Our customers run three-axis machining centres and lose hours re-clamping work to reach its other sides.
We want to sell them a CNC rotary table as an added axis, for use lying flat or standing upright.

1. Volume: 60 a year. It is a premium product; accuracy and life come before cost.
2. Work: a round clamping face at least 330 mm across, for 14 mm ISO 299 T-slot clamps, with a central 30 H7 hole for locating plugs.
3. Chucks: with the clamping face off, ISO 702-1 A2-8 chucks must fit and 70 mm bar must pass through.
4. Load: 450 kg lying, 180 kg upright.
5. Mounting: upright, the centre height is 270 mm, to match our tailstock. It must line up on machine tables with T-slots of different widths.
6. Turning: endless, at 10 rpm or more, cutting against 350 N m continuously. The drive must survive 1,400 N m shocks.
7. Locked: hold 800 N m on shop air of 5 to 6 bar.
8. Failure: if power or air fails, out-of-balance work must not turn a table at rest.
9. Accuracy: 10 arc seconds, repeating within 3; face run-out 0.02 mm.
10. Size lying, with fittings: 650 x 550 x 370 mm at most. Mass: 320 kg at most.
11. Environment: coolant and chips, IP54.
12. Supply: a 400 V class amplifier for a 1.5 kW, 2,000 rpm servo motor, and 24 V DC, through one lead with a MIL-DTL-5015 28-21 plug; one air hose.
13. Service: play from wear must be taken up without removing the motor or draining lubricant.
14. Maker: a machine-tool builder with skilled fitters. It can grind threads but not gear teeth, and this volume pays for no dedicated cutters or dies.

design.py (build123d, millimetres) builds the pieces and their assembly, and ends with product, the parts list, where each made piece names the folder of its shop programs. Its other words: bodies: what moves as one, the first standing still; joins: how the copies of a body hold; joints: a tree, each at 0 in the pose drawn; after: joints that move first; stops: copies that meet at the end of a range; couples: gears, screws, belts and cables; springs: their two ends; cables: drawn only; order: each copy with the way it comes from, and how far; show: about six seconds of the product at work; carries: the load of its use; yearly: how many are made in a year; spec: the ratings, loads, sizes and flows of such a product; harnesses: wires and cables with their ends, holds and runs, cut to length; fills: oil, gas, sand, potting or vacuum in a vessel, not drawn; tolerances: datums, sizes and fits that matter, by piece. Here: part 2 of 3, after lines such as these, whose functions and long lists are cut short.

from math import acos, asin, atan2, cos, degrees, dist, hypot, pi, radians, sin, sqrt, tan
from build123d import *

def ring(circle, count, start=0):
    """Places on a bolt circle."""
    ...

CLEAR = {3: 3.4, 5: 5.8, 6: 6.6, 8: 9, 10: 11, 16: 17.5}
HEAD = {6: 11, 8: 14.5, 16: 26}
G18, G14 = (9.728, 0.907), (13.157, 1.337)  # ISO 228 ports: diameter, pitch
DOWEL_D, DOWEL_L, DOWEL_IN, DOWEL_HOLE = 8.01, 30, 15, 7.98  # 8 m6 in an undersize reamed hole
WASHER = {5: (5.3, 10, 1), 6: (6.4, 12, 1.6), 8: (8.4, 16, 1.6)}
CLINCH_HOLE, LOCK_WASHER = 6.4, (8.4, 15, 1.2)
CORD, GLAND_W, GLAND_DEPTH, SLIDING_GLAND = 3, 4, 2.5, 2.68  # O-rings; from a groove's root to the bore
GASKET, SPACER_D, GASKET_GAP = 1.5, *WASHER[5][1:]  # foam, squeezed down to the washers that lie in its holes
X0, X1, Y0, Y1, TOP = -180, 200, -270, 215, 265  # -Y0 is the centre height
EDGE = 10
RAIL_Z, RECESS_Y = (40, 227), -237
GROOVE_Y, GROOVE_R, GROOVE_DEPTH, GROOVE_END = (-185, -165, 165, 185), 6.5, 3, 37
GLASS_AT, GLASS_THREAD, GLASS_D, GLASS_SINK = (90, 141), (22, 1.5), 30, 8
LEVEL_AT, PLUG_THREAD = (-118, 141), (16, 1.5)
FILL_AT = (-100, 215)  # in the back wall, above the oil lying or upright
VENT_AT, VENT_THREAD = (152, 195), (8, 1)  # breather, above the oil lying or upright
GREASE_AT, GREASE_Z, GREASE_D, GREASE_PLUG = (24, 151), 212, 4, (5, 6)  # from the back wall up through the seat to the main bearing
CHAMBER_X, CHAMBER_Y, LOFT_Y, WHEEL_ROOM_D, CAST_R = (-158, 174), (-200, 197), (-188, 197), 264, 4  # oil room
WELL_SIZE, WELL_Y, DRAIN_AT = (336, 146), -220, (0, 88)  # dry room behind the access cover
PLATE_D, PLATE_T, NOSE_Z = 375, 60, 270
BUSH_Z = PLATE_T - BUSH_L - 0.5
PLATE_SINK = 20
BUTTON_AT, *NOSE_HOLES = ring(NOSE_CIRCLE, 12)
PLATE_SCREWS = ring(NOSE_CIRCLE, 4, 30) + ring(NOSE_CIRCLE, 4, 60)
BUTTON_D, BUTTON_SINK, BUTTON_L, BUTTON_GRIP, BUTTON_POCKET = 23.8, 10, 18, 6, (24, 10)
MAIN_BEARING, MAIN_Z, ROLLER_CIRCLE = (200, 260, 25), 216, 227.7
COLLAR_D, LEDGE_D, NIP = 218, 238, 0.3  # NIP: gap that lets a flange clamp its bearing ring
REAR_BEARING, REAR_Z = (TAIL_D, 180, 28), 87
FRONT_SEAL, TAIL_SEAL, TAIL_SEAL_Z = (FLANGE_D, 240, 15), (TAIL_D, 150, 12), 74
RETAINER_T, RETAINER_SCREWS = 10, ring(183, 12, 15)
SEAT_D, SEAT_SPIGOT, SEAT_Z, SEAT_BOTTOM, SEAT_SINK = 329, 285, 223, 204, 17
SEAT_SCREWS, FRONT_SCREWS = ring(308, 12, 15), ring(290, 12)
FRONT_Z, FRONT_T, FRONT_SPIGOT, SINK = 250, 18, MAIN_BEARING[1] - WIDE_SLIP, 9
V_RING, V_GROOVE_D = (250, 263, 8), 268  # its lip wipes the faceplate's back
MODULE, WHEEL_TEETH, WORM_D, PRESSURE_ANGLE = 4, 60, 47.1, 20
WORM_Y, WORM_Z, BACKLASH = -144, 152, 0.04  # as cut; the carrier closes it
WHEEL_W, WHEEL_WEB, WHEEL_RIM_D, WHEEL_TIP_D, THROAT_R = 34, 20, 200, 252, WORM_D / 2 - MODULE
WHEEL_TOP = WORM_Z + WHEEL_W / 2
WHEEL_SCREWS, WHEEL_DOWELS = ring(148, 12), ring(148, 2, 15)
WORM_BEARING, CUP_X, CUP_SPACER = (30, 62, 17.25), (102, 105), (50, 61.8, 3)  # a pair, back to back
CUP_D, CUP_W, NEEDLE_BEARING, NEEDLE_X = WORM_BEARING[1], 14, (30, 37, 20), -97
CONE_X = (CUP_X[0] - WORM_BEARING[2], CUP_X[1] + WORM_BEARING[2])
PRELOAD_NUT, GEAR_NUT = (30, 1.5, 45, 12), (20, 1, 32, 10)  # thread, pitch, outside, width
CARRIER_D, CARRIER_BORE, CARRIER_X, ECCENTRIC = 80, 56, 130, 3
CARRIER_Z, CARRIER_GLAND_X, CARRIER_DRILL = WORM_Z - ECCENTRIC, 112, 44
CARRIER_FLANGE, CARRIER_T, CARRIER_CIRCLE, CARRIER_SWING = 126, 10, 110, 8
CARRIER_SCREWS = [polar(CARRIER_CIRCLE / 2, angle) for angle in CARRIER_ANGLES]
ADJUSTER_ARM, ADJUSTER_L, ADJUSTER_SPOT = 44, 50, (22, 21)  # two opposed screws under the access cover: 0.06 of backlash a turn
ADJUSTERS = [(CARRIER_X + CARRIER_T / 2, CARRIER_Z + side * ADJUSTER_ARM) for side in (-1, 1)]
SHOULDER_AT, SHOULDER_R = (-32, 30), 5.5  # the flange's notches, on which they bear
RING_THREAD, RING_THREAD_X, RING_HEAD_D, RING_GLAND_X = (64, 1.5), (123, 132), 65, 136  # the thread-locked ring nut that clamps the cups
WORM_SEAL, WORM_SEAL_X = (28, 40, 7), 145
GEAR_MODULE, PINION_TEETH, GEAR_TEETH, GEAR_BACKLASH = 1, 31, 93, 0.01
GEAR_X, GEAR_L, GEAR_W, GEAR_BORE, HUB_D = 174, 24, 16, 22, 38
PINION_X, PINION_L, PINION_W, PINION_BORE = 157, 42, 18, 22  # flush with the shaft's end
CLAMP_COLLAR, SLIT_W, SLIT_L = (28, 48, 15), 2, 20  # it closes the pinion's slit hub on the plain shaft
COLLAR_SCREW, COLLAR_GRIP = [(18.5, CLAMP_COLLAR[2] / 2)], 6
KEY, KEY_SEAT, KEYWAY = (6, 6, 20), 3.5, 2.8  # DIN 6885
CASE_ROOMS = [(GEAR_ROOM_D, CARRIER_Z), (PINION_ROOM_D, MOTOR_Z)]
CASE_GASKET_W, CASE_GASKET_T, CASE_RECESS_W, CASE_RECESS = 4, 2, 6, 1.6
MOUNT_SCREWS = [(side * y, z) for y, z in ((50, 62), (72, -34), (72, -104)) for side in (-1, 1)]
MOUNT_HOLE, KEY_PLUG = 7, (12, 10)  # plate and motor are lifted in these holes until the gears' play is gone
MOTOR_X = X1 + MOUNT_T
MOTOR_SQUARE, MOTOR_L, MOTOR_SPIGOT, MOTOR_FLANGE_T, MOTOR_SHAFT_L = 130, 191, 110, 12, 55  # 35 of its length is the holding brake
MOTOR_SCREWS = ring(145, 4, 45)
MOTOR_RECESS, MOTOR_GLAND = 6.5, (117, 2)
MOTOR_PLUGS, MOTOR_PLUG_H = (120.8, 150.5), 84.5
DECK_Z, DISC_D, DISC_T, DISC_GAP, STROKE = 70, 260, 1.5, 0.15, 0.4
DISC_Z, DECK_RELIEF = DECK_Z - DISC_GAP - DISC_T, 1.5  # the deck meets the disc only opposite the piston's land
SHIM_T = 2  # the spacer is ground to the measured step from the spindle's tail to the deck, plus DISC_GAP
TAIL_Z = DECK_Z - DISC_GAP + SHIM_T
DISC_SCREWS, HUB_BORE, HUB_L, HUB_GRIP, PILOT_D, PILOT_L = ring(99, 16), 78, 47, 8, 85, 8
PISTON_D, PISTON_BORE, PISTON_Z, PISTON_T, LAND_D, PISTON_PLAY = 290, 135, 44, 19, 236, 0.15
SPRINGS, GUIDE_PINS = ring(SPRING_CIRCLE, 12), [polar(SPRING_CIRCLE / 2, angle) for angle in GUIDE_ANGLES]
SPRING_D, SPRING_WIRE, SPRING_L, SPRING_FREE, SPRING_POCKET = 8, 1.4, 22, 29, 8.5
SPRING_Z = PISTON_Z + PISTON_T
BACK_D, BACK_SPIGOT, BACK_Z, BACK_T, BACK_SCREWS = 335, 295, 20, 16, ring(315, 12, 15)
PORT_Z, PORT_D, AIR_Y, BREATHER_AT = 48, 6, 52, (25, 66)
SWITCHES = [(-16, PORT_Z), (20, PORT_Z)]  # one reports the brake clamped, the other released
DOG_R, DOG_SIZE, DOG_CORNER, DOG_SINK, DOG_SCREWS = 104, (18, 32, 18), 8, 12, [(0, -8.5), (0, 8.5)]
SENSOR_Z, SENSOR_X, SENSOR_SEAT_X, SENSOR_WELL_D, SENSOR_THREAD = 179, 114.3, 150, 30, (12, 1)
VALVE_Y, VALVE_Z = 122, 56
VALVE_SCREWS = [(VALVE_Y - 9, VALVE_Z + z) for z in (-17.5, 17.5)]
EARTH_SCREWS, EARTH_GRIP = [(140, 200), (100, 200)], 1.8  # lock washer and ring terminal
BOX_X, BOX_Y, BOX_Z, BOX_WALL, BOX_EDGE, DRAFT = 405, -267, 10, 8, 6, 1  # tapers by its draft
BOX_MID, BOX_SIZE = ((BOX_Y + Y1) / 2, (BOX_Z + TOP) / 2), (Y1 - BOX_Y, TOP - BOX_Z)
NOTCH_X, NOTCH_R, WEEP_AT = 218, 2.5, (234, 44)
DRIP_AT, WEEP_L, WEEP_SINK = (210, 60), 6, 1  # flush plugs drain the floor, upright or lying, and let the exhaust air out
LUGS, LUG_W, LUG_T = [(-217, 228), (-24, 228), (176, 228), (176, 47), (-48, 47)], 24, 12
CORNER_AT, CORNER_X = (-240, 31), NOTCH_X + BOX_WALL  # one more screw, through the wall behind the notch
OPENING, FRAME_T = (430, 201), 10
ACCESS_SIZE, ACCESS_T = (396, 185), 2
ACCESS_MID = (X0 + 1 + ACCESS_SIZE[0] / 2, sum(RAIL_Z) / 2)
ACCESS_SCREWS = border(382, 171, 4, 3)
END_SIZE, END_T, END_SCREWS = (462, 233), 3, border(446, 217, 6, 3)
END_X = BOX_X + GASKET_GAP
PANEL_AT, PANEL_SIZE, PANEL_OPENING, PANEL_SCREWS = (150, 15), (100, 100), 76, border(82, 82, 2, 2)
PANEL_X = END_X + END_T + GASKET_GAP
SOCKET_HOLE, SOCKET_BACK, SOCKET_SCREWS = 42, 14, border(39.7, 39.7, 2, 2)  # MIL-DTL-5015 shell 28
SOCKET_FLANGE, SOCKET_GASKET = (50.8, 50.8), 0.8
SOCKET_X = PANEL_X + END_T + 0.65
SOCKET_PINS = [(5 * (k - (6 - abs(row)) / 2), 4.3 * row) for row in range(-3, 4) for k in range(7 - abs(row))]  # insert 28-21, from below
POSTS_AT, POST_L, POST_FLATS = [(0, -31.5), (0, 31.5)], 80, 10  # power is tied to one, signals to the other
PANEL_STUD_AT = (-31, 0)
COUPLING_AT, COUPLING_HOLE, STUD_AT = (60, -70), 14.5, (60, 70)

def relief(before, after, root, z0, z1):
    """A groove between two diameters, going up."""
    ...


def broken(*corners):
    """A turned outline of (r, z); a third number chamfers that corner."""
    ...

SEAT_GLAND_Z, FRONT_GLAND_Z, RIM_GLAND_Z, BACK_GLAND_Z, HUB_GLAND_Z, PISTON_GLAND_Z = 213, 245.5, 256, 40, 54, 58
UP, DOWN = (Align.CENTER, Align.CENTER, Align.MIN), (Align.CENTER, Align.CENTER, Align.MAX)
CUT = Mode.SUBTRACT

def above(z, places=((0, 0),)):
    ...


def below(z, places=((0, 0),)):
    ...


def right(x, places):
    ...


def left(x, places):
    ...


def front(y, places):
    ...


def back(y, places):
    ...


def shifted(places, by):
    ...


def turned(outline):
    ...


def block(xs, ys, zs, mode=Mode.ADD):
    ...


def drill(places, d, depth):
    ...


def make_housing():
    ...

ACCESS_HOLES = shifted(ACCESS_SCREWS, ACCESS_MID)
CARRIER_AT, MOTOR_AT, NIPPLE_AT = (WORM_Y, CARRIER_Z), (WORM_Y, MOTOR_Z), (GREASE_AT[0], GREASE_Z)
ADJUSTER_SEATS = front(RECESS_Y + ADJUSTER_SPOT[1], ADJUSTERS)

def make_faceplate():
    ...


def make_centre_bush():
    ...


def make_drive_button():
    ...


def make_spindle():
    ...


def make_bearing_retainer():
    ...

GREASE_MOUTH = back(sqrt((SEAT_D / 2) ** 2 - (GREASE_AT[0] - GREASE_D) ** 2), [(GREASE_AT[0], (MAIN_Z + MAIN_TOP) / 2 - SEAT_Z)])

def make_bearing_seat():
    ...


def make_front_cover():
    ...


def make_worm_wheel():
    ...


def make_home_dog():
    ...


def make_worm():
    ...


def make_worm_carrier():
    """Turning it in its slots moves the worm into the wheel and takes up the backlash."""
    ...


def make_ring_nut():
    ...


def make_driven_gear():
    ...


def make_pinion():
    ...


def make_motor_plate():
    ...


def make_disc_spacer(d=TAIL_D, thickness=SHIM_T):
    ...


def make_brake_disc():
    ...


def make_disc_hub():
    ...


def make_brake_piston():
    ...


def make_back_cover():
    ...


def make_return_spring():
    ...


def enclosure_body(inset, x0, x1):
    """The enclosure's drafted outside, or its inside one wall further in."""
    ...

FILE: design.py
def enclosure_room(stock=0):
    """The cored inside, with the screw lugs and the wall behind the notch."""
    with BuildPart() as room:
        add(enclosure_body(BOX_WALL, X1 - stock, BOX_X - FRAME_T))
        fillet(room.edges().group_by(Axis.X)[-1], CAST_R)
        block((X1 - stock, CORNER_X), (Y0, RECESS_Y + FRAME_T), (0, TOP), CUT)
        fillet(room.edges().filter_by_position(Axis.X, NOTCH_X + 1, CORNER_X + 1), 3)
        with BuildSketch(Plane.YZ.offset(X1 - stock)):
            for y, z in LUGS:
                with Locations((y, z + (LUG_W if z > BOX_MID[1] else -LUG_W))):
                    SlotCenterToCenter(2 * LUG_W, LUG_W, rotation=90)
        extrude(amount=LUG_T + stock, mode=CUT)
        with BuildSketch(Plane.YZ.offset(BOX_X - FRAME_T)):
            with Locations(BOX_MID):
                RectangleRounded(*OPENING, EDGE)
        extrude(amount=FRAME_T + stock)
    return room.part


def enclosure_outside(stock=0):
    with BuildPart() as box:
        add(enclosure_body(0, X1 - stock, BOX_X))
        chamfer(box.edges().group_by(Axis.X)[-1], BOX_EDGE)
        with Locations(*[Pos(X1, y, TOP + GROOVE_R - GROOVE_DEPTH) * Rot(0, DRAFT - 90, 0) for y in GROOVE_Y]):
            Cylinder(GROOVE_R, 2 * (BOX_X - X1), mode=CUT)
    return box.part


def make_motor_enclosure():
    with BuildPart() as box:
        add(enclosure_outside())
        add(enclosure_room(), mode=CUT)
        with BuildSketch(Plane.YZ.offset(X1)):
            with Locations((Y0, ACCESS_MID[1])):
                RectangleRounded(2 * (RECESS_Y - Y0), RAIL_Z[1] - RAIL_Z[0], NOTCH_R)
        extrude(amount=NOTCH_X - X1, mode=CUT)
        drill(left(X1, [*LUGS, CORNER_AT]), CLEAR[8], CORNER_X - X1)
        drill(right(BOX_X, shifted(END_SCREWS, BOX_MID)), 5, FRAME_T + 2)
        drill(front(RECESS_Y, [p for p in ACCESS_HOLES if p[0] > X1]), 5, FRAME_T + 2)
        drill(front(BOX_Y, [WEEP_AT]) + below(BOX_Z, [DRIP_AT]), VENT_THREAD[0], 2 * BOX_WALL)
    return box.part


def make_sheet(size, corner, thickness, holes, window=None):
    with BuildPart() as sheet:
        with BuildSketch():
            RectangleRounded(*size, corner)
            if window:
                RectangleRounded(*window, EDGE, mode=CUT)
            for d, places in holes:
                with Locations(*places):
                    Circle(d / 2, mode=CUT)
        extrude(amount=thickness)
    return sheet.part


# Flat covers and gaskets: size, corner, thickness, holes, window
ACCESS_COVER = ACCESS_SIZE, 2, ACCESS_T, [(CLEAR[5], ACCESS_SCREWS)]
ACCESS_GASKET = (ACCESS_SIZE[0], ACCESS_SIZE[1] - 1), 2, GASKET, [(SPACER_D, ACCESS_SCREWS)], (360, 150)
END_COVER = END_SIZE, EDGE, END_T, [(CLEAR[5], END_SCREWS), (PANEL_OPENING, [PANEL_AT]), (COUPLING_HOLE, [COUPLING_AT])]
END_GASKET = END_SIZE, EDGE, GASKET, [(SPACER_D, END_SCREWS)], OPENING
CONNECTOR_PLATE = PANEL_SIZE, 6, END_T, [(CLEAR[5], PANEL_SCREWS), (CLEAR[6], POSTS_AT), (SOCKET_HOLE, [(0, 0)])]
CONNECTOR_GASKET = PANEL_SIZE, 6, GASKET, [(SPACER_D, PANEL_SCREWS), (PANEL_OPENING, [(0, 0)])]
FLANGE_GASKET = SOCKET_FLANGE, 5, SOCKET_GASKET, [(CLEAR[3], SOCKET_SCREWS), (SOCKET_HOLE, [(0, 0)])]
CLINCH_HOLES = [(above(END_T, shifted(PANEL_SCREWS, PANEL_AT)), CLINCH_HOLE), (above(END_T, [STUD_AT]), 5)]


def make_access_cover():
    return make_sheet(*ACCESS_COVER)


def make_access_gasket():
    return make_sheet(*ACCESS_GASKET)


def make_end_cover():
    with BuildPart() as cover:
        add(make_sheet(*END_COVER))
        for places, d in CLINCH_HOLES:
            drill(places, d, END_T)
    return cover.part


def make_end_gasket():
    return make_sheet(*END_GASKET)


def make_connector_plate():
    with BuildPart() as plate:
        add(make_sheet(*CONNECTOR_PLATE))
        drill(below(0, SOCKET_SCREWS), 3, END_T)
        drill(below(0, [PANEL_STUD_AT]), 5, END_T)
    return plate.part


def make_connector_gasket():
    return make_sheet(*CONNECTOR_GASKET)


def make_gear_case_gasket():
    with BuildPart() as gasket:
        with BuildSketch():
            for width, mode in ((0, Mode.ADD), (CASE_GASKET_W, CUT)):
                for d, z in CASE_ROOMS:
                    with Locations((0, z - CARRIER_Z)):
                        Circle(d / 2 + CASE_RECESS_W - 0.2 - width, mode=mode)
        extrude(amount=CASE_GASKET_T)
    return gasket.part


# Bought parts

def tube(bore, outside, length):
    return turned([(outside / 2, 0), (outside / 2, length), (bore / 2, length), (bore / 2, 0)])


def hexagon(flats, z0, z1):
    with BuildPart() as prism:
        with BuildSketch(Plane.XY.offset(z0)):
            RegularPolygon(flats / 2, 6, major_radius=False)
        extrude(amount=z1 - z0)
    return prism.part


def make_cap_screw(d, length):
    head, key = {3: (5.5, 2.5), 6: (10, 5), 8: (13, 6), 10: (16, 8), 16: (24, 14)}[d]
    with BuildPart() as screw:
        add(turned(broken((d / 2, -length, 0.4), (d / 2, 0), (head / 2, 0), (head / 2, d, d / 12), (0, d), (0, -length))))
        add(hexagon(key, 0.45 * d, d), mode=CUT)
    return screw.part


def make_button_screw(length):
    with BuildPart() as screw:  # ISO 7380 M5
        with BuildSketch(Plane.XZ):
            with BuildLine():
                Polyline((2, 2.75), (0, 2.75), (0, -length), (2.5, -length), (2.5, 0), (4.75, 0), (4.75, 0.4))
                RadiusArc((2, 2.75), (4.75, 0.4), 5)
            make_face()
        revolve(axis=Axis.Z)
        add(hexagon(3, 1, 3), mode=CUT)
    return screw.part


def make_headless_screw(d, length, key):
    with BuildPart() as screw:
        add(turned(broken((d / 2, -length, 0.8), (d / 2, 0, 0.6), (0, 0), (0, -length))))
        add(hexagon(key, -min(d, length) / 2, 0), mode=CUT)
    return screw.part


def make_dowel():
    return turned(broken((DOWEL_D / 2, 0, 0.8), (DOWEL_D / 2, DOWEL_L, 0.8), (0, DOWEL_L), (0, 0)))


def make_key():
    with BuildPart() as key:
        with BuildSketch():
            SlotOverall(KEY[2], KEY[0])
        extrude(amount=KEY[1])
    return key.part


def make_lock_nut(d, pitch, outside, width):
    with BuildPart() as nut:
        add(turned(broken((outside / 2, 0, 0.5), (outside / 2, width, 0.5), (d / 2, width, pitch / 2), (d / 2, 0, pitch / 2))))
        with PolarLocations(outside / 2, 3, 60):
            Box(4, 5, 2 * width, mode=CUT)
        drill([Rot(0, 0, a) * right(outside / 2, [(0, 0.6 * width)])[0] for a in (0, 120, 240)], 4, 2)  # locking screws
    return nut.part


def make_nut(d, flats, height=4):
    with BuildPart() as nut:
        add(hexagon(flats, 0, height))
        Hole(d / 2)
    return nut.part


def make_clinch_nut():
    return turned([(CLINCH_HOLE / 2, -0.9), (CLINCH_HOLE / 2, 0), (4.35, 0), (4.35, 2), (2.5, 2), (2.5, -0.9)])


def make_stud():
    return turned(broken((2.5, 0), (2.5, 12, 0.6), (0, 12), (0, 0)))


def make_tie_post():
    with BuildPart() as post:
        add(hexagon(POST_FLATS, 0, POST_L))
        drill(below(0) + above(POST_L), 6, 14)
    return post.part


def make_o_ring(bore, cord=CORD):
    with BuildPart() as o_ring:
        Torus((bore + cord) / 2, cord / 2)
    return o_ring.part


def make_lip_seal(d, outside, width):
    r, room = d / 2, (outside - d) / 2
    case = [(0.93, 0), (1, 0.1), (1, 0.9), (0.93, 1), (0.72, 1), (0.72, 0.28)]
    lip = [(0.3, 0.28), (0.38, 0.66), (0.3, 0.95), (0.23, 0.95), (0, 0.72), (0.2, 0.28), (0.22, 0)]
    return turned([(r + a * room, b * width) for a, b in case] + [(r + a * width, b * width) for a, b in lip])


def make_v_ring(d, outside, height):
    r, w = d / 2, (outside - d) / 2
    section = [(0, 0), (0.8, 0), (0.8, 0.6), (0.3, 0.68), (1, 0.95), (1, 1.07), (0.85, 1.07), (0, 0.75)]  # as stretched on its seat
    return turned([(r + a * w, b * height) for a, b in section])


def make_needle_bearing():
    (bore, outside, width), needle = NEEDLE_BEARING, 2.5
    with BuildPart() as cup:
        Cylinder(outside / 2, width)
        fillet(cup.edges().filter_by(GeomType.CIRCLE), 0.8)
        Cylinder(bore / 2 + needle, width - 2, mode=CUT)
        Hole(bore / 2 + 0.5)
    with BuildPart() as needles:
        Cylinder(bore / 2 + 0.75 * needle, width - 2.2)  # the cage
        Hole(bore / 2 + 0.3 * needle)
        with PolarLocations((bore + needle) / 2, 31):
            Cylinder(needle / 2 - 0.01, width - 3.6)
    return Pos(0, 0, width / 2) * cup.part, Pos(0, 0, width / 2) * needles.part


def make_clamp_collar():
    _, outside, width = CLAMP_COLLAR
    with BuildPart() as collar:
        add(tube(*CLAMP_COLLAR))
        block((-SLIT_W / 2, SLIT_W / 2), (0, outside), (0, width), CUT)
        for d, depth in ((HEAD[6], outside / 2 - COLLAR_GRIP), (CLEAR[6], outside / 2), (6, outside)):
            drill(right(outside / 2, COLLAR_SCREW), d, depth)
    return collar.part


def make_main_bearing():
    (bore, outside, width), r, vee = MAIN_BEARING, ROLLER_CIRCLE / 2, 6.7
    track = [(r, width), (r, width / 2 + vee), (r + vee, width / 2), (r, width / 2 - vee), (r, 0)]
    groove = relief(outside, outside, outside - 3, width / 2 - 2, width / 2 + 2)
    with BuildPart() as outer:  # with its grease groove and two holes
        add(turned(broken((outside / 2, 0, 1.2), *groove, (outside / 2, width, 1.2), *[(u + 0.12, z) for u, z in track])))
        drill(right(outside / 2, [(0, width / 2)]), 3, outside)
    return outer.part, turned(broken((bore / 2, 0, 1.2), (bore / 2, width, 1.2), *[(u - 0.12, z) for u, z in track]))


def make_rear_bearing():
    bore, outside, width = REAR_BEARING
    r = (bore + outside) / 4
    track = [(r - 6, width - 5), (r + 6, width - 5), (r + 6, 5), (r - 6, 5)]
    shields = [(r + 6, width), (r + 6, width - 1), (r - 5.95, width - 1), (r - 5.95, width - 4.5), (r + 6.05, width - 4.5)]
    return (turned(broken((outside / 2, 0, 2), (outside / 2, width, 2), *shields, *[(u, width - z) for u, z in shields[::-1]])),
            turned(broken((bore / 2, 0, 2), (bore / 2, width, 2), (r - 6, width), *track, (r - 6, 0))))


def make_worm_bearing():
    bore, outside, width = WORM_BEARING
    return (turned(broken((outside / 2, 0, 1), (outside / 2, CUP_W), (28.2, CUP_W), (24.7, 0))),
            turned(broken((19, 1.25), (19, 2), (25.15, 2), (27.9, CUP_W - 1), (22.5, 15.5), (22.5, width), (bore / 2, width, 1), (bore / 2, 1.25))))


def make_servo_motor():
    with BuildPart() as motor:
        Box(MOTOR_SQUARE, MOTOR_SQUARE, MOTOR_L - 27, align=DOWN)
        chamfer(motor.edges().filter_by(Axis.Z), 7.8)
        drill(above(-MOTOR_FLANGE_T, MOTOR_SCREWS), 18, MOTOR_L)
        drill(above(0, MOTOR_SCREWS), CLEAR[8], MOTOR_FLANGE_T)
        Box(90, 90, MOTOR_L, align=DOWN)  # encoder cover
        Cylinder(MOTOR_SPIGOT / 2, 6, align=UP)
        with Locations(*[(0, MOTOR_SQUARE / 2, -z) for z in MOTOR_PLUGS]):
            Box(39, 2 * MOTOR_PLUG_H - MOTOR_SQUARE, 18)
        drill(above(6), PINION_BORE + 0.2, 131)
    return motor.part, turned(broken((PINION_BORE / 2, -117), (PINION_BORE / 2, MOTOR_SHAFT_L, 0.9), (0, MOTOR_SHAFT_L), (0, -117)))


def make_vent_plug():
    r = VENT_THREAD[0] / 2
    with BuildPart() as plug:  # it breathes through a membrane, and out under its cap
        add(turned(broken((r, -8, 0.8), (r, 0), (r + 1, 0), (r + 1, 3.5, 1.5), (0, 3.5), (0, 1.5), (2, 1.5), (2, -8))))
        drill(right(r + 1, [(0, 0.9)]), 0.9, 2 * r + 2)
        add(hexagon(3, 2, 4), mode=CUT)
    return plug.part


def make_grease_nipple():
    with BuildPart() as nipple:  # DIN 71412 A
        add(turned(broken((4, -5.5, 0.6), (4, 3), (3, 3), (2.45, 4.4), (2.45, 5.8), (3.25, 6.8), (3.25, 7.9), (1.6, 10.5), (1, 10.5),
                          (1, 10), (0, 10), (0, 3), (1.25, 3), (1.25, -5.5))))
        add(make_nut(2.5, 9, 3), rotation=(0, 0, 30))
        with Locations((0, 0, 9.6)):
            Sphere(0.9)
    return nipple.part


def make_sight_glass():
    r, head = GLASS_THREAD[0] / 2, GLASS_D / 2 - 0.5
    with BuildPart() as glass:
        add(turned(broken((r, -10, 1), (r, 0), (head, 0), (head, 7, 1), (10, 7), (9, 5), (0, 5), (0, 2), (8, 2), (8, -10))))
        drill(above(7, ring(24, 2)), 2.5, 3)  # for a pin spanner
    return glass.part


def make_solenoid_valve():
    with BuildPart() as valve:
        block((-27, 60), (-13.5, 13.5), (0, 18))
        block((35, 60), (13.5, 38.5), (1, 17))  # plug, with its gland
        with Locations(*right(60, [(27.5, 9), (0, 9)])):
            Cylinder(6.5, 8, align=UP)
        drill(above(18, [(-17.5, 9), (17.5, 9)]), 3.3, 18)
        drill(front(-13.5, [(-8, 9), (8, 9)]) + back(13.5, [(0, 9)]), G18[0], 8)
    return valve.part


def make_push_in_fitting():
    with BuildPart() as fitting:
        add(hexagon(13, 0, 5))
        Cylinder(5.9, 19, align=UP)
        Cylinder(G18[0] / 2, 6, align=DOWN)
        Hole(2.25)
        drill(above(19), 6.2, 17)
    return fitting.part


def make_push_in_elbow():
    with BuildPart() as elbow:
        add(hexagon(13, 0, 5))
        Cylinder(6.4, 21, align=UP)
        Cylinder(G18[0] / 2, 6, align=DOWN)
        with Locations(*right(0, [(0, 14)])):
            Cylinder(6, 21, align=UP)
        drill(above(16), 4.4, 22)
        drill(right(21, [(0, 14)]), 4, 21)
        drill(right(21, [(0, 14)]), 6.2, 17)
    return elbow.part


def make_silencer():
    with BuildPart() as silencer:
        add(hexagon(12, 0, 4))
        Cone(5.5, 4, 18, align=UP)
        Cylinder(G18[0] / 2, 6, align=DOWN)
        drill(below(-6), 5, 20)
    return silencer.part


def make_air_coupling():
    with BuildPart() as coupling:  # quick plug outside, push-in socket inside
        add(turned([(7, -20), (7, 0), (6, 0), (6, 14), (4.5, 15), (4.5, 18), (6, 19), (6, 21), (4, 23), (4, 30),
                    (2.25, 30), (2.25, -3), (3.1, -3), (3.1, -20)]))
        add(make_nut(8, 19))
    return coupling.part


def make_pressure_switch():
    with BuildPart() as switch:
        add(turned([(G14[0] / 2, -12), (G14[0] / 2, 0), (10.5, 0), (10.5, 38), (4, 38), (4, 52), (0, 52), (0, 0), (1.75, 0), (1.75, -12)]))
        add(hexagon(22, 0, 10))
    return switch.part


def make_home_sensor():
    return turned([(6, -60), (6, -50), (5.3, -50), (5.3, -42), (6, -42), (6, 0), (0, 0), (0, -60)])


def make_connector():
    with BuildPart() as socket:
        with BuildSketch():
            RectangleRounded(*SOCKET_FLANGE, 5)
        extrude(amount=3)
        Cylinder(22.2, 21, align=UP)
        Cylinder(20.5, SOCKET_BACK, align=DOWN)
        drill(above(3, SOCKET_SCREWS), 3.7, 3)
        drill(above(21), 39, 16)
        with Locations(*above(5, SOCKET_PINS)):
            Cylinder(0.8, 11, align=UP)
    return socket.part


PANEL, COUPLING, STUD = shifted([PANEL_AT, COUPLING_AT, STUD_AT], BOX_MID)
PANEL_STUD, *POSTS = shifted([PANEL_STUD_AT, *POSTS_AT], PANEL)

if __name__ == "__main__":
    WORM_AT = (WORM_Y, WORM_Z)
    m8, m6, m5 = make_cap_screw(8, 25), make_cap_screw(6, 16), make_button_screw(12)
    washer, small_washer, washer_t = tube(*WASHER[8]), tube(*WASHER[5]), WASHER[8][2]
    dowel, tail_seal = make_dowel(), make_lip_seal(*TAIL_SEAL)
    oil_plug, switch, elbow = make_headless_screw(PLUG_THREAD[0], 10, 8), make_pressure_switch(), make_push_in_elbow()
    main_outer, main_inner = make_main_bearing()
    rear_outer, rear_inner = make_rear_bearing()
    cup, cone = make_worm_bearing()
    needle_cup, needles = make_needle_bearing()
    motor, motor_shaft = make_servo_motor()
    worm_bearings = left(CUP_X[0], [WORM_AT]) + right(CUP_X[1], [WORM_AT])
    at_motor = left(MOTOR_X, [MOTOR_AT])[0] * Rot(0, 0, 90)
    at_pinion = right(PINION_X, [MOTOR_AT])[0] * Rot(0, 0, 90)
    at_collar = at_pinion * Pos(0, 0, PINION_L - CLAMP_COLLAR[2])
    at_valve = right(X1, [(VALVE_Y, VALVE_Z)])[0] * Rot(0, 0, 90)
    carrier_screws = right(CARRIER_X + CARRIER_T, shifted(CARRIER_SCREWS, CARRIER_AT))
    motor_screws = right(MOTOR_X + MOTOR_FLANGE_T, shifted(MOTOR_SCREWS, MOTOR_AT))
    mount_screws = right(MOTOR_X, shifted(MOUNT_SCREWS, CARRIER_AT))
    studs = left(END_X, [STUD]) + left(PANEL_X, [PANEL_STUD])

    assembly = Compound(children=[
        Location() * make_housing(),  # Housing-1
        left(X0 + GLASS_SINK, [GLASS_AT])[0] * make_sight_glass(),  # Sight glass-1
        *[place * oil_plug for place in left(X0, [LEVEL_AT]) + front(WELL_Y, [DRAIN_AT]) + back(Y1, [FILL_AT])],  # Oil plug
        left(X0, [VENT_AT])[0] * make_vent_plug(),  # Vent plug-1
        back(Y1, [NIPPLE_AT])[0] * make_grease_nipple(),  # Grease nipple-1
        Pos(0, 0, NOSE_Z) * make_faceplate(),  # Faceplate-1
        Pos(0, 0, NOSE_Z + BUSH_Z) * make_centre_bush(),  # Centre bush-1
        *[place * make_cap_screw(16, 60) for place in above(NOSE_Z + PLATE_T - PLATE_SINK, PLATE_SCREWS)],  # Faceplate screw
        Pos(0, 0, NOSE_Z) * make_spindle(),  # Spindle-1
        Pos(*BUTTON_AT, NOSE_Z - BUTTON_SINK) * make_drive_button(),  # Drive button-1
        Pos(*BUTTON_AT, NOSE_Z - BUTTON_SINK + BUTTON_GRIP) * m6,  # Button screw-1
        Pos(0, 0, MAIN_Z) * main_outer,  # Main bearing outer ring-1
        Pos(0, 0, MAIN_Z) * main_inner,  # Main bearing inner ring-1
        Pos(0, 0, MAIN_Z - RETAINER_T) * make_bearing_retainer(),  # Bearing retainer-1
        *[place * m8 for place in below(MAIN_Z - RETAINER_T, RETAINER_SCREWS)],  # Retainer screw
        Pos(0, 0, SEAT_Z) * make_bearing_seat(),  # Bearing seat-1
        Pos(0, -1, SEAT_Z) * GREASE_MOUTH[0] * make_headless_screw(*GREASE_PLUG, 2.5),  # Grease way plug-1
        Pos(0, 0, SEAT_GLAND_Z) * make_o_ring(SEAT_SPIGOT - 2 * GLAND_DEPTH),  # Seat O-ring-1
        *[place * m8 for place in above(FRONT_Z - NIP - SEAT_SINK, SEAT_SCREWS)],  # Seat screw
        Pos(0, 0, FRONT_Z) * make_front_cover(),  # Front cover-1
        Pos(0, 0, FRONT_GLAND_Z) * make_o_ring(MAIN_BEARING[1] - 2 * GLAND_DEPTH),  # Front O-ring-1
        Pos(0, 0, RIM_GLAND_Z) * make_o_ring(SEAT_D + 1 - 2 * GLAND_DEPTH),  # Rim O-ring-1
        Pos(0, 0, NOSE_Z - V_RING[2]) * make_v_ring(*V_RING),  # V-ring-1
        below(FRONT_Z + FRONT_T - 0.5)[0] * make_lip_seal(*FRONT_SEAL),  # Front seal-1
        *[place * m8 for place in above(FRONT_Z + FRONT_T - SINK, FRONT_SCREWS)],  # Front cover screw
        Pos(0, 0, WORM_Z) * make_worm_wheel(),  # Worm wheel-1
        *[place * make_cap_screw(10, 35) for place in below(WHEEL_TOP - WHEEL_WEB, WHEEL_SCREWS)],  # Wheel screw
        *[place * dowel for place in below(WHEEL_TOP + DOWEL_IN, WHEEL_DOWELS)],  # Wheel dowel
        Pos(DOG_R, 0, WHEEL_TOP) * make_home_dog(),  # Home dog-1
        *[place * m6 for place in above(WHEEL_TOP + DOG_SIZE[2] - DOG_SINK, shifted(DOG_SCREWS, (DOG_R, 0)))],  # Dog screw
        Pos(0, 0, REAR_Z) * rear_outer,  # Rear bearing outer ring-1
        Pos(0, 0, REAR_Z) * rear_inner,  # Rear bearing inner ring-1
        *[place * tail_seal for place in above(TAIL_SEAL_Z) + below(BACK_Z + TAIL_SEAL[2] + 1)],  # Tail seal
        Pos(0, 0, TAIL_Z - SHIM_T) * make_disc_spacer(),  # Disc spacer-1
        Pos(0, 0, DISC_Z) * make_brake_disc(),  # Brake disc-1
        Pos(0, 0, DISC_Z - HUB_L) * make_disc_hub(),  # Disc hub-1
        *[place * m8 for place in below(DISC_Z - HUB_GRIP, DISC_SCREWS)],  # Disc screw
        Pos(0, 0, PISTON_Z) * make_brake_piston(),  # Brake piston-1
        Pos(0, 0, PISTON_GLAND_Z) * make_o_ring(PISTON_D - 2 * SLIDING_GLAND),  # Piston O-ring-1
        *[place * make_return_spring() for place in above(SPRING_Z, SPRINGS)],  # Return spring
        *[place * dowel for place in below(DECK_Z + DOWEL_IN, GUIDE_PINS)],  # Guide pin
        Pos(0, 0, BACK_Z) * make_back_cover(),  # Back cover-1
        Pos(0, 0, BACK_GLAND_Z) * make_o_ring(BACK_SPIGOT - 2 * GLAND_DEPTH),  # Back O-ring-1
        Pos(0, 0, HUB_GLAND_Z) * make_o_ring(PISTON_BORE - 2 * SLIDING_GLAND),  # Inner O-ring-1
        *[place * m8 for place in below(BACK_Z + SINK, BACK_SCREWS)],  # Back cover screw
        right(0, [CARRIER_AT])[0] * make_worm_carrier(),  # Worm carrier-1
        right(CARRIER_GLAND_X, [CARRIER_AT])[0] * make_o_ring(CARRIER_D - 2 * GLAND_DEPTH),  # Carrier O-ring-1
        *[place * make_headless_screw(8, ADJUSTER_L, 4) for place in front(WORM_Y + SHOULDER_AT[0] - ADJUSTER_L, ADJUSTERS)],  # Adjusting screw
        *[place * make_nut(8, 13) for place in ADJUSTER_SEATS],  # Adjusting nut
        right(NEEDLE_X, [WORM_AT])[0] * needle_cup,  # Needle bearing cup-1
        right(NEEDLE_X, [WORM_AT])[0] * needles,  # Needle bearing needles-1
        *[place * washer for place in carrier_screws],  # Carrier washer
        *[place * Pos(0, 0, washer_t) * m8 for place in carrier_screws],  # Carrier screw
        right(0, [WORM_AT])[0] * make_worm(),  # Worm-1
        *[place * cup for place in worm_bearings],  # Worm bearing outer ring
        *[place * cone for place in worm_bearings],  # Worm bearing inner ring
        right(CUP_X[0], [WORM_AT])[0] * tube(*CUP_SPACER),  # Cup spacer-1
        right(CONE_X[1], [WORM_AT])[0] * make_lock_nut(*PRELOAD_NUT),  # Preload nut-1
        right(0, [WORM_AT])[0] * make_ring_nut(),  # Ring nut-1
        right(RING_GLAND_X, [WORM_AT])[0] * make_o_ring(RING_HEAD_D - 2 * GLAND_DEPTH),  # Ring nut O-ring-1
        left(WORM_SEAL_X, [WORM_AT])[0] * make_lip_seal(*WORM_SEAL),  # Worm seal-1
        Pos(GEAR_X - GEAR_L / 2, WORM_Y, WORM_Z + GEAR_BORE / 2 - KEY_SEAT) * make_key(),  # Key-1
        left(GEAR_X, [WORM_AT])[0] * Rot(0, 0, 90) * make_driven_gear(),  # Driven gear-1
        right(GEAR_X, [WORM_AT])[0] * make_lock_nut(*GEAR_NUT),  # Gear nut-1
        at_pinion * make_pinion(),  # Pinion-1
        at_collar * make_clamp_collar(),  # Clamp collar-1
        at_collar * right(COLLAR_GRIP, COLLAR_SCREW)[0] * m6,  # Collar screw-1
        right(X1 - (CASE_GASKET_T + CASE_RECESS) / 2, [CARRIER_AT])[0] * make_gear_case_gasket(),  # Gear case gasket-1
        right(X1, [CARRIER_AT])[0] * make_motor_plate(),  # Motor plate-1
        *[place * tube(*WASHER[6]) for place in mount_screws],  # Motor plate washer
        *[place * Pos(0, 0, WASHER[6][2]) * make_cap_screw(6, 25) for place in mount_screws],  # Motor plate screw
        *[place * make_headless_screw(*KEY_PLUG, 6) for place in right(MOTOR_X, shifted(CARRIER_SCREWS, CARRIER_AT))],  # Service plug
        at_motor * Pos(0, 0, MOTOR_GLAND[1] / 2) * make_o_ring(MOTOR_SPIGOT, 2.5),  # Motor O-ring-1
        at_motor * motor,  # Servo motor-1
        at_motor * motor_shaft,  # Servo motor shaft-1
        *[place * washer for place in motor_screws],  # Motor washer
        *[place * Pos(0, 0, washer_t) * m8 for place in motor_screws],  # Motor screw
        left(SENSOR_X, [(0, SENSOR_Z)])[0] * make_home_sensor(),  # Home sensor-1
        right(SENSOR_SEAT_X, [(0, SENSOR_Z)])[0] * make_nut(SENSOR_THREAD[0], 17),  # Sensor nut-1
        at_valve * make_solenoid_valve(),  # Solenoid valve-1
        *[place * make_cap_screw(3, 25) for place in right(X1 + 18, VALVE_SCREWS)],  # Valve screw
        right(X1, [(AIR_Y, PORT_Z)])[0] * make_push_in_fitting(),  # Air fitting-1
        at_valve * front(-13.5, [(-8, 9)])[0] * Rot(0, 0, 90) * elbow,  # Air elbow-1
        at_valve * back(13.5, [(0, 9)])[0] * Rot(0, 0, -90) * elbow,  # Air elbow-2
        at_valve * front(-13.5, [(8, 9)])[0] * Rot(0, 0, 90) * make_silencer(),  # Silencer-1
        right(X1, SWITCHES)[0] * switch,  # Pressure switch-1
        right(X1, SWITCHES)[1] * switch,  # Release switch-1
        *[place * small_washer for place in right(X1, EARTH_SCREWS) + studs],  # Earth lock washer
        *[place * m5 for place in right(X1 + EARTH_GRIP, EARTH_SCREWS)],  # Earth screw
        Location() * make_motor_enclosure(),  # Motor enclosure-1
        *[place * make_headless_screw(VENT_THREAD[0], WEEP_L, 4) for place in front(BOX_Y + WEEP_SINK, [WEEP_AT]) + below(BOX_Z + WEEP_SINK, [DRIP_AT])],  # Drain plug
        *[place * tube(*LOCK_WASHER) for place in right(X1 + LUG_T, LUGS) + right(CORNER_X, [CORNER_AT])],  # Enclosure washer
        *[place * m8 for place in right(X1 + LUG_T + LOCK_WASHER[2], LUGS)],  # Enclosure screw
        right(CORNER_X + LOCK_WASHER[2], [CORNER_AT])[0] * make_cap_screw(8, 40),  # Corner screw-1
        front(RECESS_Y + (GASKET - GASKET_GAP) / 2, [ACCESS_MID])[0] * make_access_gasket(),  # Access gasket-1
        *[place * small_washer for place in front(RECESS_Y, ACCESS_HOLES)],  # Access spacer
        front(RECESS_Y - GASKET_GAP, [ACCESS_MID])[0] * make_access_cover(),  # Access cover-1
        *[place * m5 for place in front(RECESS_Y - GASKET_GAP - ACCESS_T, ACCESS_HOLES)],  # Access cover screw
        right(BOX_X - (GASKET - GASKET_GAP) / 2, [BOX_MID])[0] * make_end_gasket(),  # End gasket-1
        *[place * small_washer for place in right(BOX_X, shifted(END_SCREWS, BOX_MID))],  # End spacer
        right(END_X, [BOX_MID])[0] * make_end_cover(),  # End cover-1
        *[place * m5 for place in right(END_X + END_T, shifted(END_SCREWS, BOX_MID))],  # End cover screw
        right(END_X + END_T, [COUPLING])[0] * make_air_coupling(),  # Air coupling-1
        left(END_X, [COUPLING])[0] * make_nut(14, 19),  # Coupling nut-1
        *[place * Pos(0, 0, -END_T) * make_stud() for place in studs],  # Earth stud
        *[place * Pos(0, 0, EARTH_GRIP) * make_nut(5, 8, 4.7) for place in studs],  # Earth nut
        *[place * make_clinch_nut() for place in left(END_X, shifted(PANEL_SCREWS, PANEL))],  # Clinch nut
        right(END_X + END_T - (GASKET - GASKET_GAP) / 2, [PANEL])[0] * make_connector_gasket(),  # Connector gasket-1
        *[place * small_washer for place in right(END_X + END_T, shifted(PANEL_SCREWS, PANEL))],  # Connector spacer
        right(PANEL_X, [PANEL])[0] * make_connector_plate(),  # Connector plate-1
        *[place * make_button_screw(10) for place in right(PANEL_X + END_T, shifted(PANEL_SCREWS, PANEL))],  # Connector plate screw
        right((PANEL_X + END_T + SOCKET_X - SOCKET_GASKET) / 2, [PANEL])[0] * make_sheet(*FLANGE_GASKET),  # Flange gasket-1
        right(SOCKET_X, [PANEL])[0] * make_connector(),  # Connector-1
        *[place * make_cap_screw(3, 8) for place in right(SOCKET_X + 3, shifted(SOCKET_SCREWS, PANEL))],  # Connector screw
        *[place * make_tie_post() for place in left(PANEL_X, POSTS)],  # Tie post
        *[place * make_cap_screw(6, 10) for place in right(PANEL_X + END_T, POSTS)],  # Post screw
    ])


def made(name, material, finish):
    return {name: {"folder": name.lower().replace(" ", "_"), "material": material, "finish": finish}}


def unit(name, material, finish, grams, *threads):
    return {"bought": name, "material": material, "finish": finish, "grams": grams, "threads": list(threads)}


def thread(male, size, z0, z1):
    return {"male": male, "d": size[0], "pitch": size[1], "from": [0, 0, z0], "to": [0, 0, z1]}


def each(name, places):
    return [f"{name}-{k + 1}" for k in range(len(places))]


def put(copies, way, travel, **more):
    return {"put": [copies] if isinstance(copies, str) else copies, "from": way, "travel": travel, **more}


def stretch(o_ring):
    return {"put": [o_ring], "in_place": "opened"}  # the ring is endless, and is stretched over its spigot


def end(on, by, at, out):
    return {"on": on, "by": by, "at": at, "out": out}


def locked(screw, finish="blackened steel"):
    return {"bought": f"{screw} thread lock", "finish": finish}


def cable(kind, to, *cores):
    """From the connector to one unit; a core is net, cup, pin at the unit, colour, amps."""
    return {"kind": kind, "from": "cups", "to": to, "cores": [[net, str(cup), str(pin), *rest] for net, cup, pin, *rest in cores]}


def cups(first, last):
    """Some rows of the connector's solder cups."""
    pins = {str(k): [CUPS_X, *at] for k, at in enumerate(shifted(SOCKET_PINS, PANEL), 1) if first <= k <= last}
    middle = [sum(values) / len(pins) for values in zip(*pins.values())]
    return {**end("Connector-1", "solder", middle, LEFT), "after": "Connector-1", "pins": pins}


def tie(post, side):
    (y, z), copy = POSTS[post - 1], f"Tie post-{post}"
    return {"tie": copy, "at": [PANEL_X - POST_L + 8, y, z + side * (POST_FLATS + LOOM_D) / 2], "along": LEFT, "after": "Post screw-1"}


def fit(d, z, size, **more):
    return {"at": [d / 2, 0, z], "size": size, **more}


def level(d, z, within=0.05):
    return {"at": [d / 2, 0, z], "place": within}


def hose(name, after, start, finish, length):
    return {"name": name, "after": after, "ends": {"in": start, "out": finish}, "runs": [["in", length, "out"]],
            "cables": [{"kind": "PU hose 6x4", "d": 6, "from": "in", "to": "out"}]}


PAINT = "#c9cacc paint"
ABOVE, BELOW, RIGHT, LEFT, FRONT, BACK = [0, 0, 1], [0, 0, -1], [1, 0, 0], [-1, 0, 0], [0, -1, 0], [0, 1, 0]
M8, M6, M5 = locked("ISO4762 M8x25"), locked("ISO4762 M6x16"), locked("ISO7380 M5x12", PAINT)
M8_WASHER, SPACER = {"bought": "ISO7089 M8"}, {"bought": "ISO7089 M5"}
DOWEL = unit("hardened dowel pin 8 m6 x 30, steel, ISO 8734", "hardened steel, 60 HRC", "ground steel", 11.8)
MAIN = "crossed roller bearing 200 x 260 x 25, split outer ring, 157 kN, P4, preloaded", "bearing steel", "ground steel"
REAR = "deep groove ball bearing 6024 sealed, 120 x 180 x 28, 88.4 kN", "bearing steel", "ground steel"
TAPER = "tapered roller bearing 30206 P5, 30 x 62 x 17.25", "bearing steel", "ground steel"
# The motor's brake is spring-applied, and opens at 24 V DC
SERVO = "AC servo motor 130 flange, 1.5 kW, 2000 rpm, plain shaft, with holding brake of at least 4.4 N m, thermal protector and shaft oil seal"
NEEDLE = "drawn cup needle bearing HK3020, 30 x 37 x 20", "bearing steel", "bright steel"
SWITCH = "stainless steel", "stainless", 64, thread(True, G14, 0, -12)
NITRILE, FOAM = ("rubber NBR", "black rubber"), ("foam", "black rubber")  # the foam is closed-cell nitrile with one sticky side
EARTH_WIRE, LOOM_D, CUPS_X = "1.5 mm2 green-yellow flex", 12, SOCKET_X - SOCKET_BACK

product = {
    "name": "CNC rotary table",
    "yearly": 60,
    "pieces": {
        **made("Housing", "cast iron GJL-300", PAINT),  # rails, feet, seats, seam and earth points are masked and stay bare
        **made("Faceplate", "ductile iron GJS-600", "blackened steel"),
        **made("Centre bush", "bearing steel 100Cr6", "ground steel"),
        **made("Spindle", "alloy steel 42CrMo4", "ground steel"),
        **made("Drive button", "alloy steel 42CrMo4", "steel"),
        **made("Bearing retainer", "steel C45", "steel"),
        **made("Bearing seat", "steel C45", "ground steel"),
        **made("Front cover", "steel C45", "blackened steel"),
        **made("Worm wheel", "bronze CuAl10", "bronze"),
        **made("Home dog", "steel C45", "steel"),
        **made("Brake disc", "spring steel", "steel"),
        **made("Disc spacer", "steel C45", "ground steel"),
        **made("Disc hub", "alloy steel 42CrMo4", "ground steel"),

        **made("Brake piston", "steel C45", "steel"),
        **made("Return spring", "spring steel", "steel"),
        **made("Back cover", "steel C45", "blackened steel"),
        **made("Worm carrier", "steel C45", "ground steel"),
        **made("Ring nut", "steel C45", "steel"),
        **made("Worm", "nitriding steel 31CrMoV9", "ground steel"),
        **made("Driven gear", "nitriding steel 31CrMoV9", "steel"),
        **made("Pinion", "nitriding steel 31CrMoV9", "steel"),
        **made("Motor plate", "steel C45", "blackened steel"),
        **made("Motor enclosure", "aluminium A356", PAINT),
        **made("Access cover", "steel DC01", PAINT),
        **made("End cover", "steel DC01", PAINT),
        **made("Connector plate", "steel DC01", "zinc steel"),
        **made("Gear case gasket", *NITRILE),
        **made("Access gasket", *FOAM),
        **made("End gasket", *FOAM),
        **made("Connector gasket", *FOAM),
        "Main bearing outer ring": unit(*MAIN, 2283), "Main bearing inner ring": unit(*MAIN, 1717),
        "Rear bearing outer ring": unit(*REAR, 1070), "Rear bearing inner ring": unit(*REAR, 980),
        "Worm bearing outer ring": unit(*TAPER, 76), "Worm bearing inner ring": unit(*TAPER, 154),
        "Needle bearing cup": unit(*NEEDLE, 21.45), "Needle bearing needles": unit(*NEEDLE, 17.55),
        "Cup spacer": unit("supporting ring 50 x 62 x 3, ground, DIN 988 S", "spring steel", "steel", 24),
        "Clamp collar": unit("clamping collar 28 x 48 x 15, slit, for an M6 screw", "steel C45", "blackened steel", 125,
                             {"male": False, "d": 6, "pitch": 1, "from": [-1, *COLLAR_SCREW[0]], "to": [-13, *COLLAR_SCREW[0]]}),
        "Servo motor": unit(SERVO, "aluminium and steel", "black paint", 7629),
        "Servo motor shaft": unit(SERVO, "steel C45", "steel", 690),
        "Front seal": unit("rotary shaft seal 210 x 240 x 15, type A, nbr", *NITRILE, 330),
        "Tail seal": unit("rotary shaft seal 120 x 150 x 12, type A, nbr", *NITRILE, 150),
        "Worm seal": unit("rotary shaft seal 28 x 40 x 7, type A, nbr", *NITRILE, 11),
        "V-ring": unit("V-ring face seal VL-250, nbr", *NITRILE, 35),
        "Flange gasket": unit("flange gasket MIL-DTL-5015 shell 28, conductive, 0.8 thick", *NITRILE, 1.2),
        "Rim O-ring": {"bought": "ORING 325x3"}, "Carrier O-ring": {"bought": "ORING 75x3"}, "Ring nut O-ring": {"bought": "ORING 60x3"},
        "Seat O-ring": {"bought": "ORING 280x3"}, "Front O-ring": {"bought": "ORING 255x3"},
        "Piston O-ring": {"bought": "ORING 284.5x3"}, "Inner O-ring": {"bought": "ORING 129.5x3"},
        "Back O-ring": {"bought": "ORING 290x3"}, "Motor O-ring": {"bought": "ORING 110x2.5"},
        "Preload nut": unit("precision lock nut M30 x 1.5, 45 x 12, radial screws", "alloy steel 42CrMo4", "blackened steel", 78,
                            thread(False, PRELOAD_NUT, 0, PRELOAD_NUT[3])),
        "Gear nut": unit("precision lock nut M20 x 1, 32 x 10, radial screws", "alloy steel 42CrMo4", "blackened steel", 35,
                         thread(False, GEAR_NUT, 0, GEAR_NUT[3])),
        "Key": unit("parallel key DIN6885 A 6 x 6 x 20, steel C45", "steel C45", "steel", 5.3),
        "Sight glass": unit("oil sight glass M22x1.5 with seal", "steel and glass", "blackened steel", 35, thread(True, GLASS_THREAD, 0, -10)),
        "Oil plug": unit("taper screw plug DIN906 M16x1.5, steel, hexagon socket 8", "mild steel S235", PAINT, 12, thread(True, PLUG_THREAD, 0, -10)),
        "Vent plug": unit("breather plug M8x1, oil-repellent membrane, IP67", "stainless steel", "stainless", 3, thread(True, VENT_THREAD, 0, -8)),
        "Drain plug": unit("drain plug M8x1, headless, sintered, IP54", "stainless steel", "stainless", 1.5, thread(True, VENT_THREAD, 0, -WEEP_L)),
        "Grease nipple": unit("grease nipple M8x1, DIN 71412 A, straight", "zinc steel", "zinc steel", 4.4, thread(True, VENT_THREAD, 0, -5.5)),
        "Home sensor": unit("inductive sensor M12, flush, 2 mm, PNP 24 V, plug M12", "brass", "nickel", 28, thread(True, SENSOR_THREAD, 0, -42)),
        "Sensor nut": unit("sealing nut M12x1", "brass", "nickel", 5, thread(False, SENSOR_THREAD, 0, 4)),
        "Solenoid valve": unit("pneumatic solenoid valve 3/2, G1/8, 24 V DC, closed at rest", "aluminium", "aluminium", 106, *[
            {"male": False, "d": G18[0], "pitch": G18[1], "from": [x, 13.5 * side, 9], "to": [x, 5.5 * side, 9]}
            for x, side in ((0, 1), (-8, -1), (8, -1))]),
        "Air fitting": unit("push-in pneumatic fitting G1/8, 6 mm tube, straight, 10 bar", "brass", "nickel", 14, thread(True, G18, 0, -6)),
        "Air elbow": unit("push-in elbow G1/8, 6 mm tube, swivelling, 10 bar", "brass", "nickel", 13, thread(True, G18, 0, -6)),
        "Silencer": unit("sintered exhaust silencer G1/8", "brass", "brass", 8, thread(True, G18, 0, -6)),
        "Pressure switch": unit("pressure switch G1/4, closes at 4.5 bar, 24 V, plug M8", *SWITCH),
        "Release switch": unit("pressure switch G1/4, closes under 0.2 bar, proof to 10 bar, 24 V, plug M8", *SWITCH),
        "Air coupling": unit("bulkhead air coupling plug M14x1, 6 mm push-in, 10 bar", "brass", "brass", 40, thread(True, (14, 1), 0, -20)),
        "Coupling nut": unit("bulkhead nut M14x1", "brass", "brass", 6, thread(False, (14, 1), 0, 4)),
        "Connector": unit("sealed flange receptacle MIL-DTL-5015, 28-21, 37 pins, 500 V 13 A", "aluminium", "nickel", 80),
        "Tie post": unit("hexagon standoff M6 x 80, female-female, 10 across flats, steel", "steel C45", "zinc steel", 48,
                         thread(False, (6, 1), 0, 14), thread(False, (6, 1), POST_L, POST_L - 14)),
        "Faceplate screw": {"bought": "ISO4762 M16x60", "finish": "blackened steel"},
        "Wheel screw": locked("ISO4762 M10x35"), "Post screw": locked("ISO4762 M6x10"),
        "Retainer screw": M8, "Seat screw": M8, "Front cover screw": M8, "Disc screw": M8, "Back cover screw": M8,
        "Carrier screw": M8, "Motor screw": M8, "Enclosure screw": M8, "Button screw": M6, "Collar screw": M6, "Dog screw": M6,
        "Motor plate screw": locked("ISO4762 M6x25"), "Motor plate washer": {"bought": "ISO7089 M6"}, "Corner screw": locked("ISO4762 M8x40"),
        "Adjusting screw": {"bought": "ISO4026 M8x50"}, "Adjusting nut": {"bought": "ISO4035 M8"}, "Service plug": locked("ISO4026 M12x10"),
        "Access cover screw": M5, "End cover screw": M5, "Connector plate screw": locked("ISO7380 M5x10", "zinc steel"),
        "Valve screw": locked("ISO4762 M3x25"), "Connector screw": locked("ISO4762 M3x8"), "Grease way plug": locked("ISO4026 M5x6"),
        "Carrier washer": M8_WASHER, "Motor washer": M8_WASHER,
        "Enclosure washer": unit("serrated lock washer DIN6798 A 8.4", "spring steel", "zinc steel", 0.8),  # on bare lugs: they earth the enclosure
        "Access spacer": SPACER, "End spacer": SPACER, "Connector spacer": SPACER, "Clinch nut": {"bought": "CLINCH M5"},
        "Earth screw": {"bought": "ISO7380 M5x12"}, "Earth stud": {"bought": "STUD M5x12"}, "Earth nut": {"bought": "ISO4032 M5"},
        "Earth lock washer": unit("serrated lock washer DIN6798 A 5.3", "spring steel", "zinc steel", 0.3),
        "Wheel dowel": DOWEL, "Guide pin": DOWEL,
    },
    "bodies": {
        "frame": ["Housing-1"],  # stands by itself; at work it is keyed and clamped to the machine's table
        "table": ["Spindle-1", "Faceplate-1", "Centre bush-1", "Drive button-1", "Button screw-1", "Main bearing inner ring-1", "Bearing retainer-1",
                  "Worm wheel-1", "Home dog-1", "Rear bearing inner ring-1", "Disc spacer-1", "Brake disc-1", "Disc hub-1",
                  *each("Faceplate screw", PLATE_SCREWS), *each("Retainer screw", RETAINER_SCREWS), *each("Wheel screw", WHEEL_SCREWS),
                  *each("Wheel dowel", WHEEL_DOWELS), *each("Dog screw", DOG_SCREWS), *each("Disc screw", DISC_SCREWS)],
        "worm": ["Worm-1", "Key-1", "Driven gear-1", "Gear nut-1", "Preload nut-1", "Needle bearing needles-1", *each("Worm bearing inner ring", CUP_X)],
        "rotor": ["Servo motor shaft-1", "Pinion-1", "Clamp collar-1", "Collar screw-1"],
        "piston": ["Brake piston-1", "Piston O-ring-1"],
    },
    "joins": [
        ["Centre bush-1", "Faceplate-1", "press"], ["Rear bearing inner ring-1", "Spindle-1", "press"],
        # the seals' rubber rims are about 0.4 over the size drawn
        ["Front seal-1", "Front cover-1", "press"], ["Tail seal-1", "Housing-1", "press"], ["Tail seal-2", "Back cover-1", "press"],
        ["Worm seal-1", "Ring nut-1", "press"],
        *[[pin, piece, "press"] for pin in each("Wheel dowel", WHEEL_DOWELS) for piece in ("Spindle-1", "Worm wheel-1")],
        # clinched in before painting; the sheet flows into their undercuts
        *[[clinched, "End cover-1", "press"] for clinched in ["Earth stud-1", *each("Clinch nut", PANEL_SCREWS)]],
        ["Earth stud-2", "Connector plate-1", "press"],
        *[[pin, "Housing-1", "press"] for pin in each("Guide pin", GUIDE_PINS)],
        ["Needle bearing cup-1", "Worm carrier-1", "press"],
        ["Clamp collar-1", "Pinion-1", "clamp"], ["Pinion-1", "Servo motor shaft-1", "clamp"],
    ],
    # Three settings are no joints here: the adjusting screws turn the carrier CARRIER_SWING each way under its three screws,
    # the motor plate shifts under its six, and the home sensor screws in and out behind its lock nut
    "joints": [
        {"name": "motor", "type": "hinge", "on": "frame", "moves": "rotor", "at": [MOTOR_X, *MOTOR_AT], "axis": RIGHT},
        {"name": "worm", "type": "hinge", "on": "frame", "moves": "worm", "at": [0, WORM_Y, WORM_Z], "axis": RIGHT},
        {"name": "table", "type": "hinge", "on": "frame", "moves": "table", "at": [0, 0, MAIN_Z], "axis": ABOVE},
        # the piston meets the disc at STROKE, and then bends it DISC_GAP further, onto the housing
        {"name": "brake", "type": "slide", "on": "frame", "moves": "piston", "at": [0, 0, PISTON_Z], "axis": ABOVE, "range": [0, STROKE]},
    ],
    "stops": [{"joint": "brake", "at": 0, "between": ["Brake piston-1", "Back cover-1"]},
              {"joint": "brake", "at": STROKE, "between": ["Brake piston-1", "Brake disc-1"]}],
    "couples": [{"follows": "worm", "drive": "motor", "ratio": -PINION_TEETH / GEAR_TEETH, "between": ["Driven gear-1", "Pinion-1"]},
                {"follows": "table", "drive": "worm", "ratio": -1 / WHEEL_TEETH, "between": ["Worm wheel-1", "Worm-1"]}],
    "springs": [{"copy": copy, "from": ["piston", [x, y, SPRING_Z]], "to": ["frame", [x, y, SPRING_Z + SPRING_L]]}
                for copy, (x, y) in zip(each("Return spring", SPRINGS), SPRINGS)],
    "order": [
        {"put": ["Housing-1"]},
        put(["Sight glass-1", "Oil plug-1", "Vent plug-1"], LEFT, 30), put("Oil plug-2", FRONT, 70), put(["Oil plug-3", "Grease nipple-1"], BACK, 30),
        put("Tail seal-1", ABOVE, 200), put(each("Guide pin", GUIDE_PINS), BELOW, 90),
        {"group": "carrier", "steps": [
            {"put": ["Worm carrier-1"]}, put(["Needle bearing cup-1", "Needle bearing needles-1"], LEFT, 30), stretch("Carrier O-ring-1")]},
        put("@carrier", RIGHT, 320), put(each("Carrier washer", CARRIER_SCREWS), RIGHT, 70), put(each("Carrier screw", CARRIER_SCREWS), RIGHT, 100),
        put(each("Adjusting screw", ADJUSTERS), FRONT, 100), put(each("Adjusting nut", ADJUSTERS), FRONT, 60),
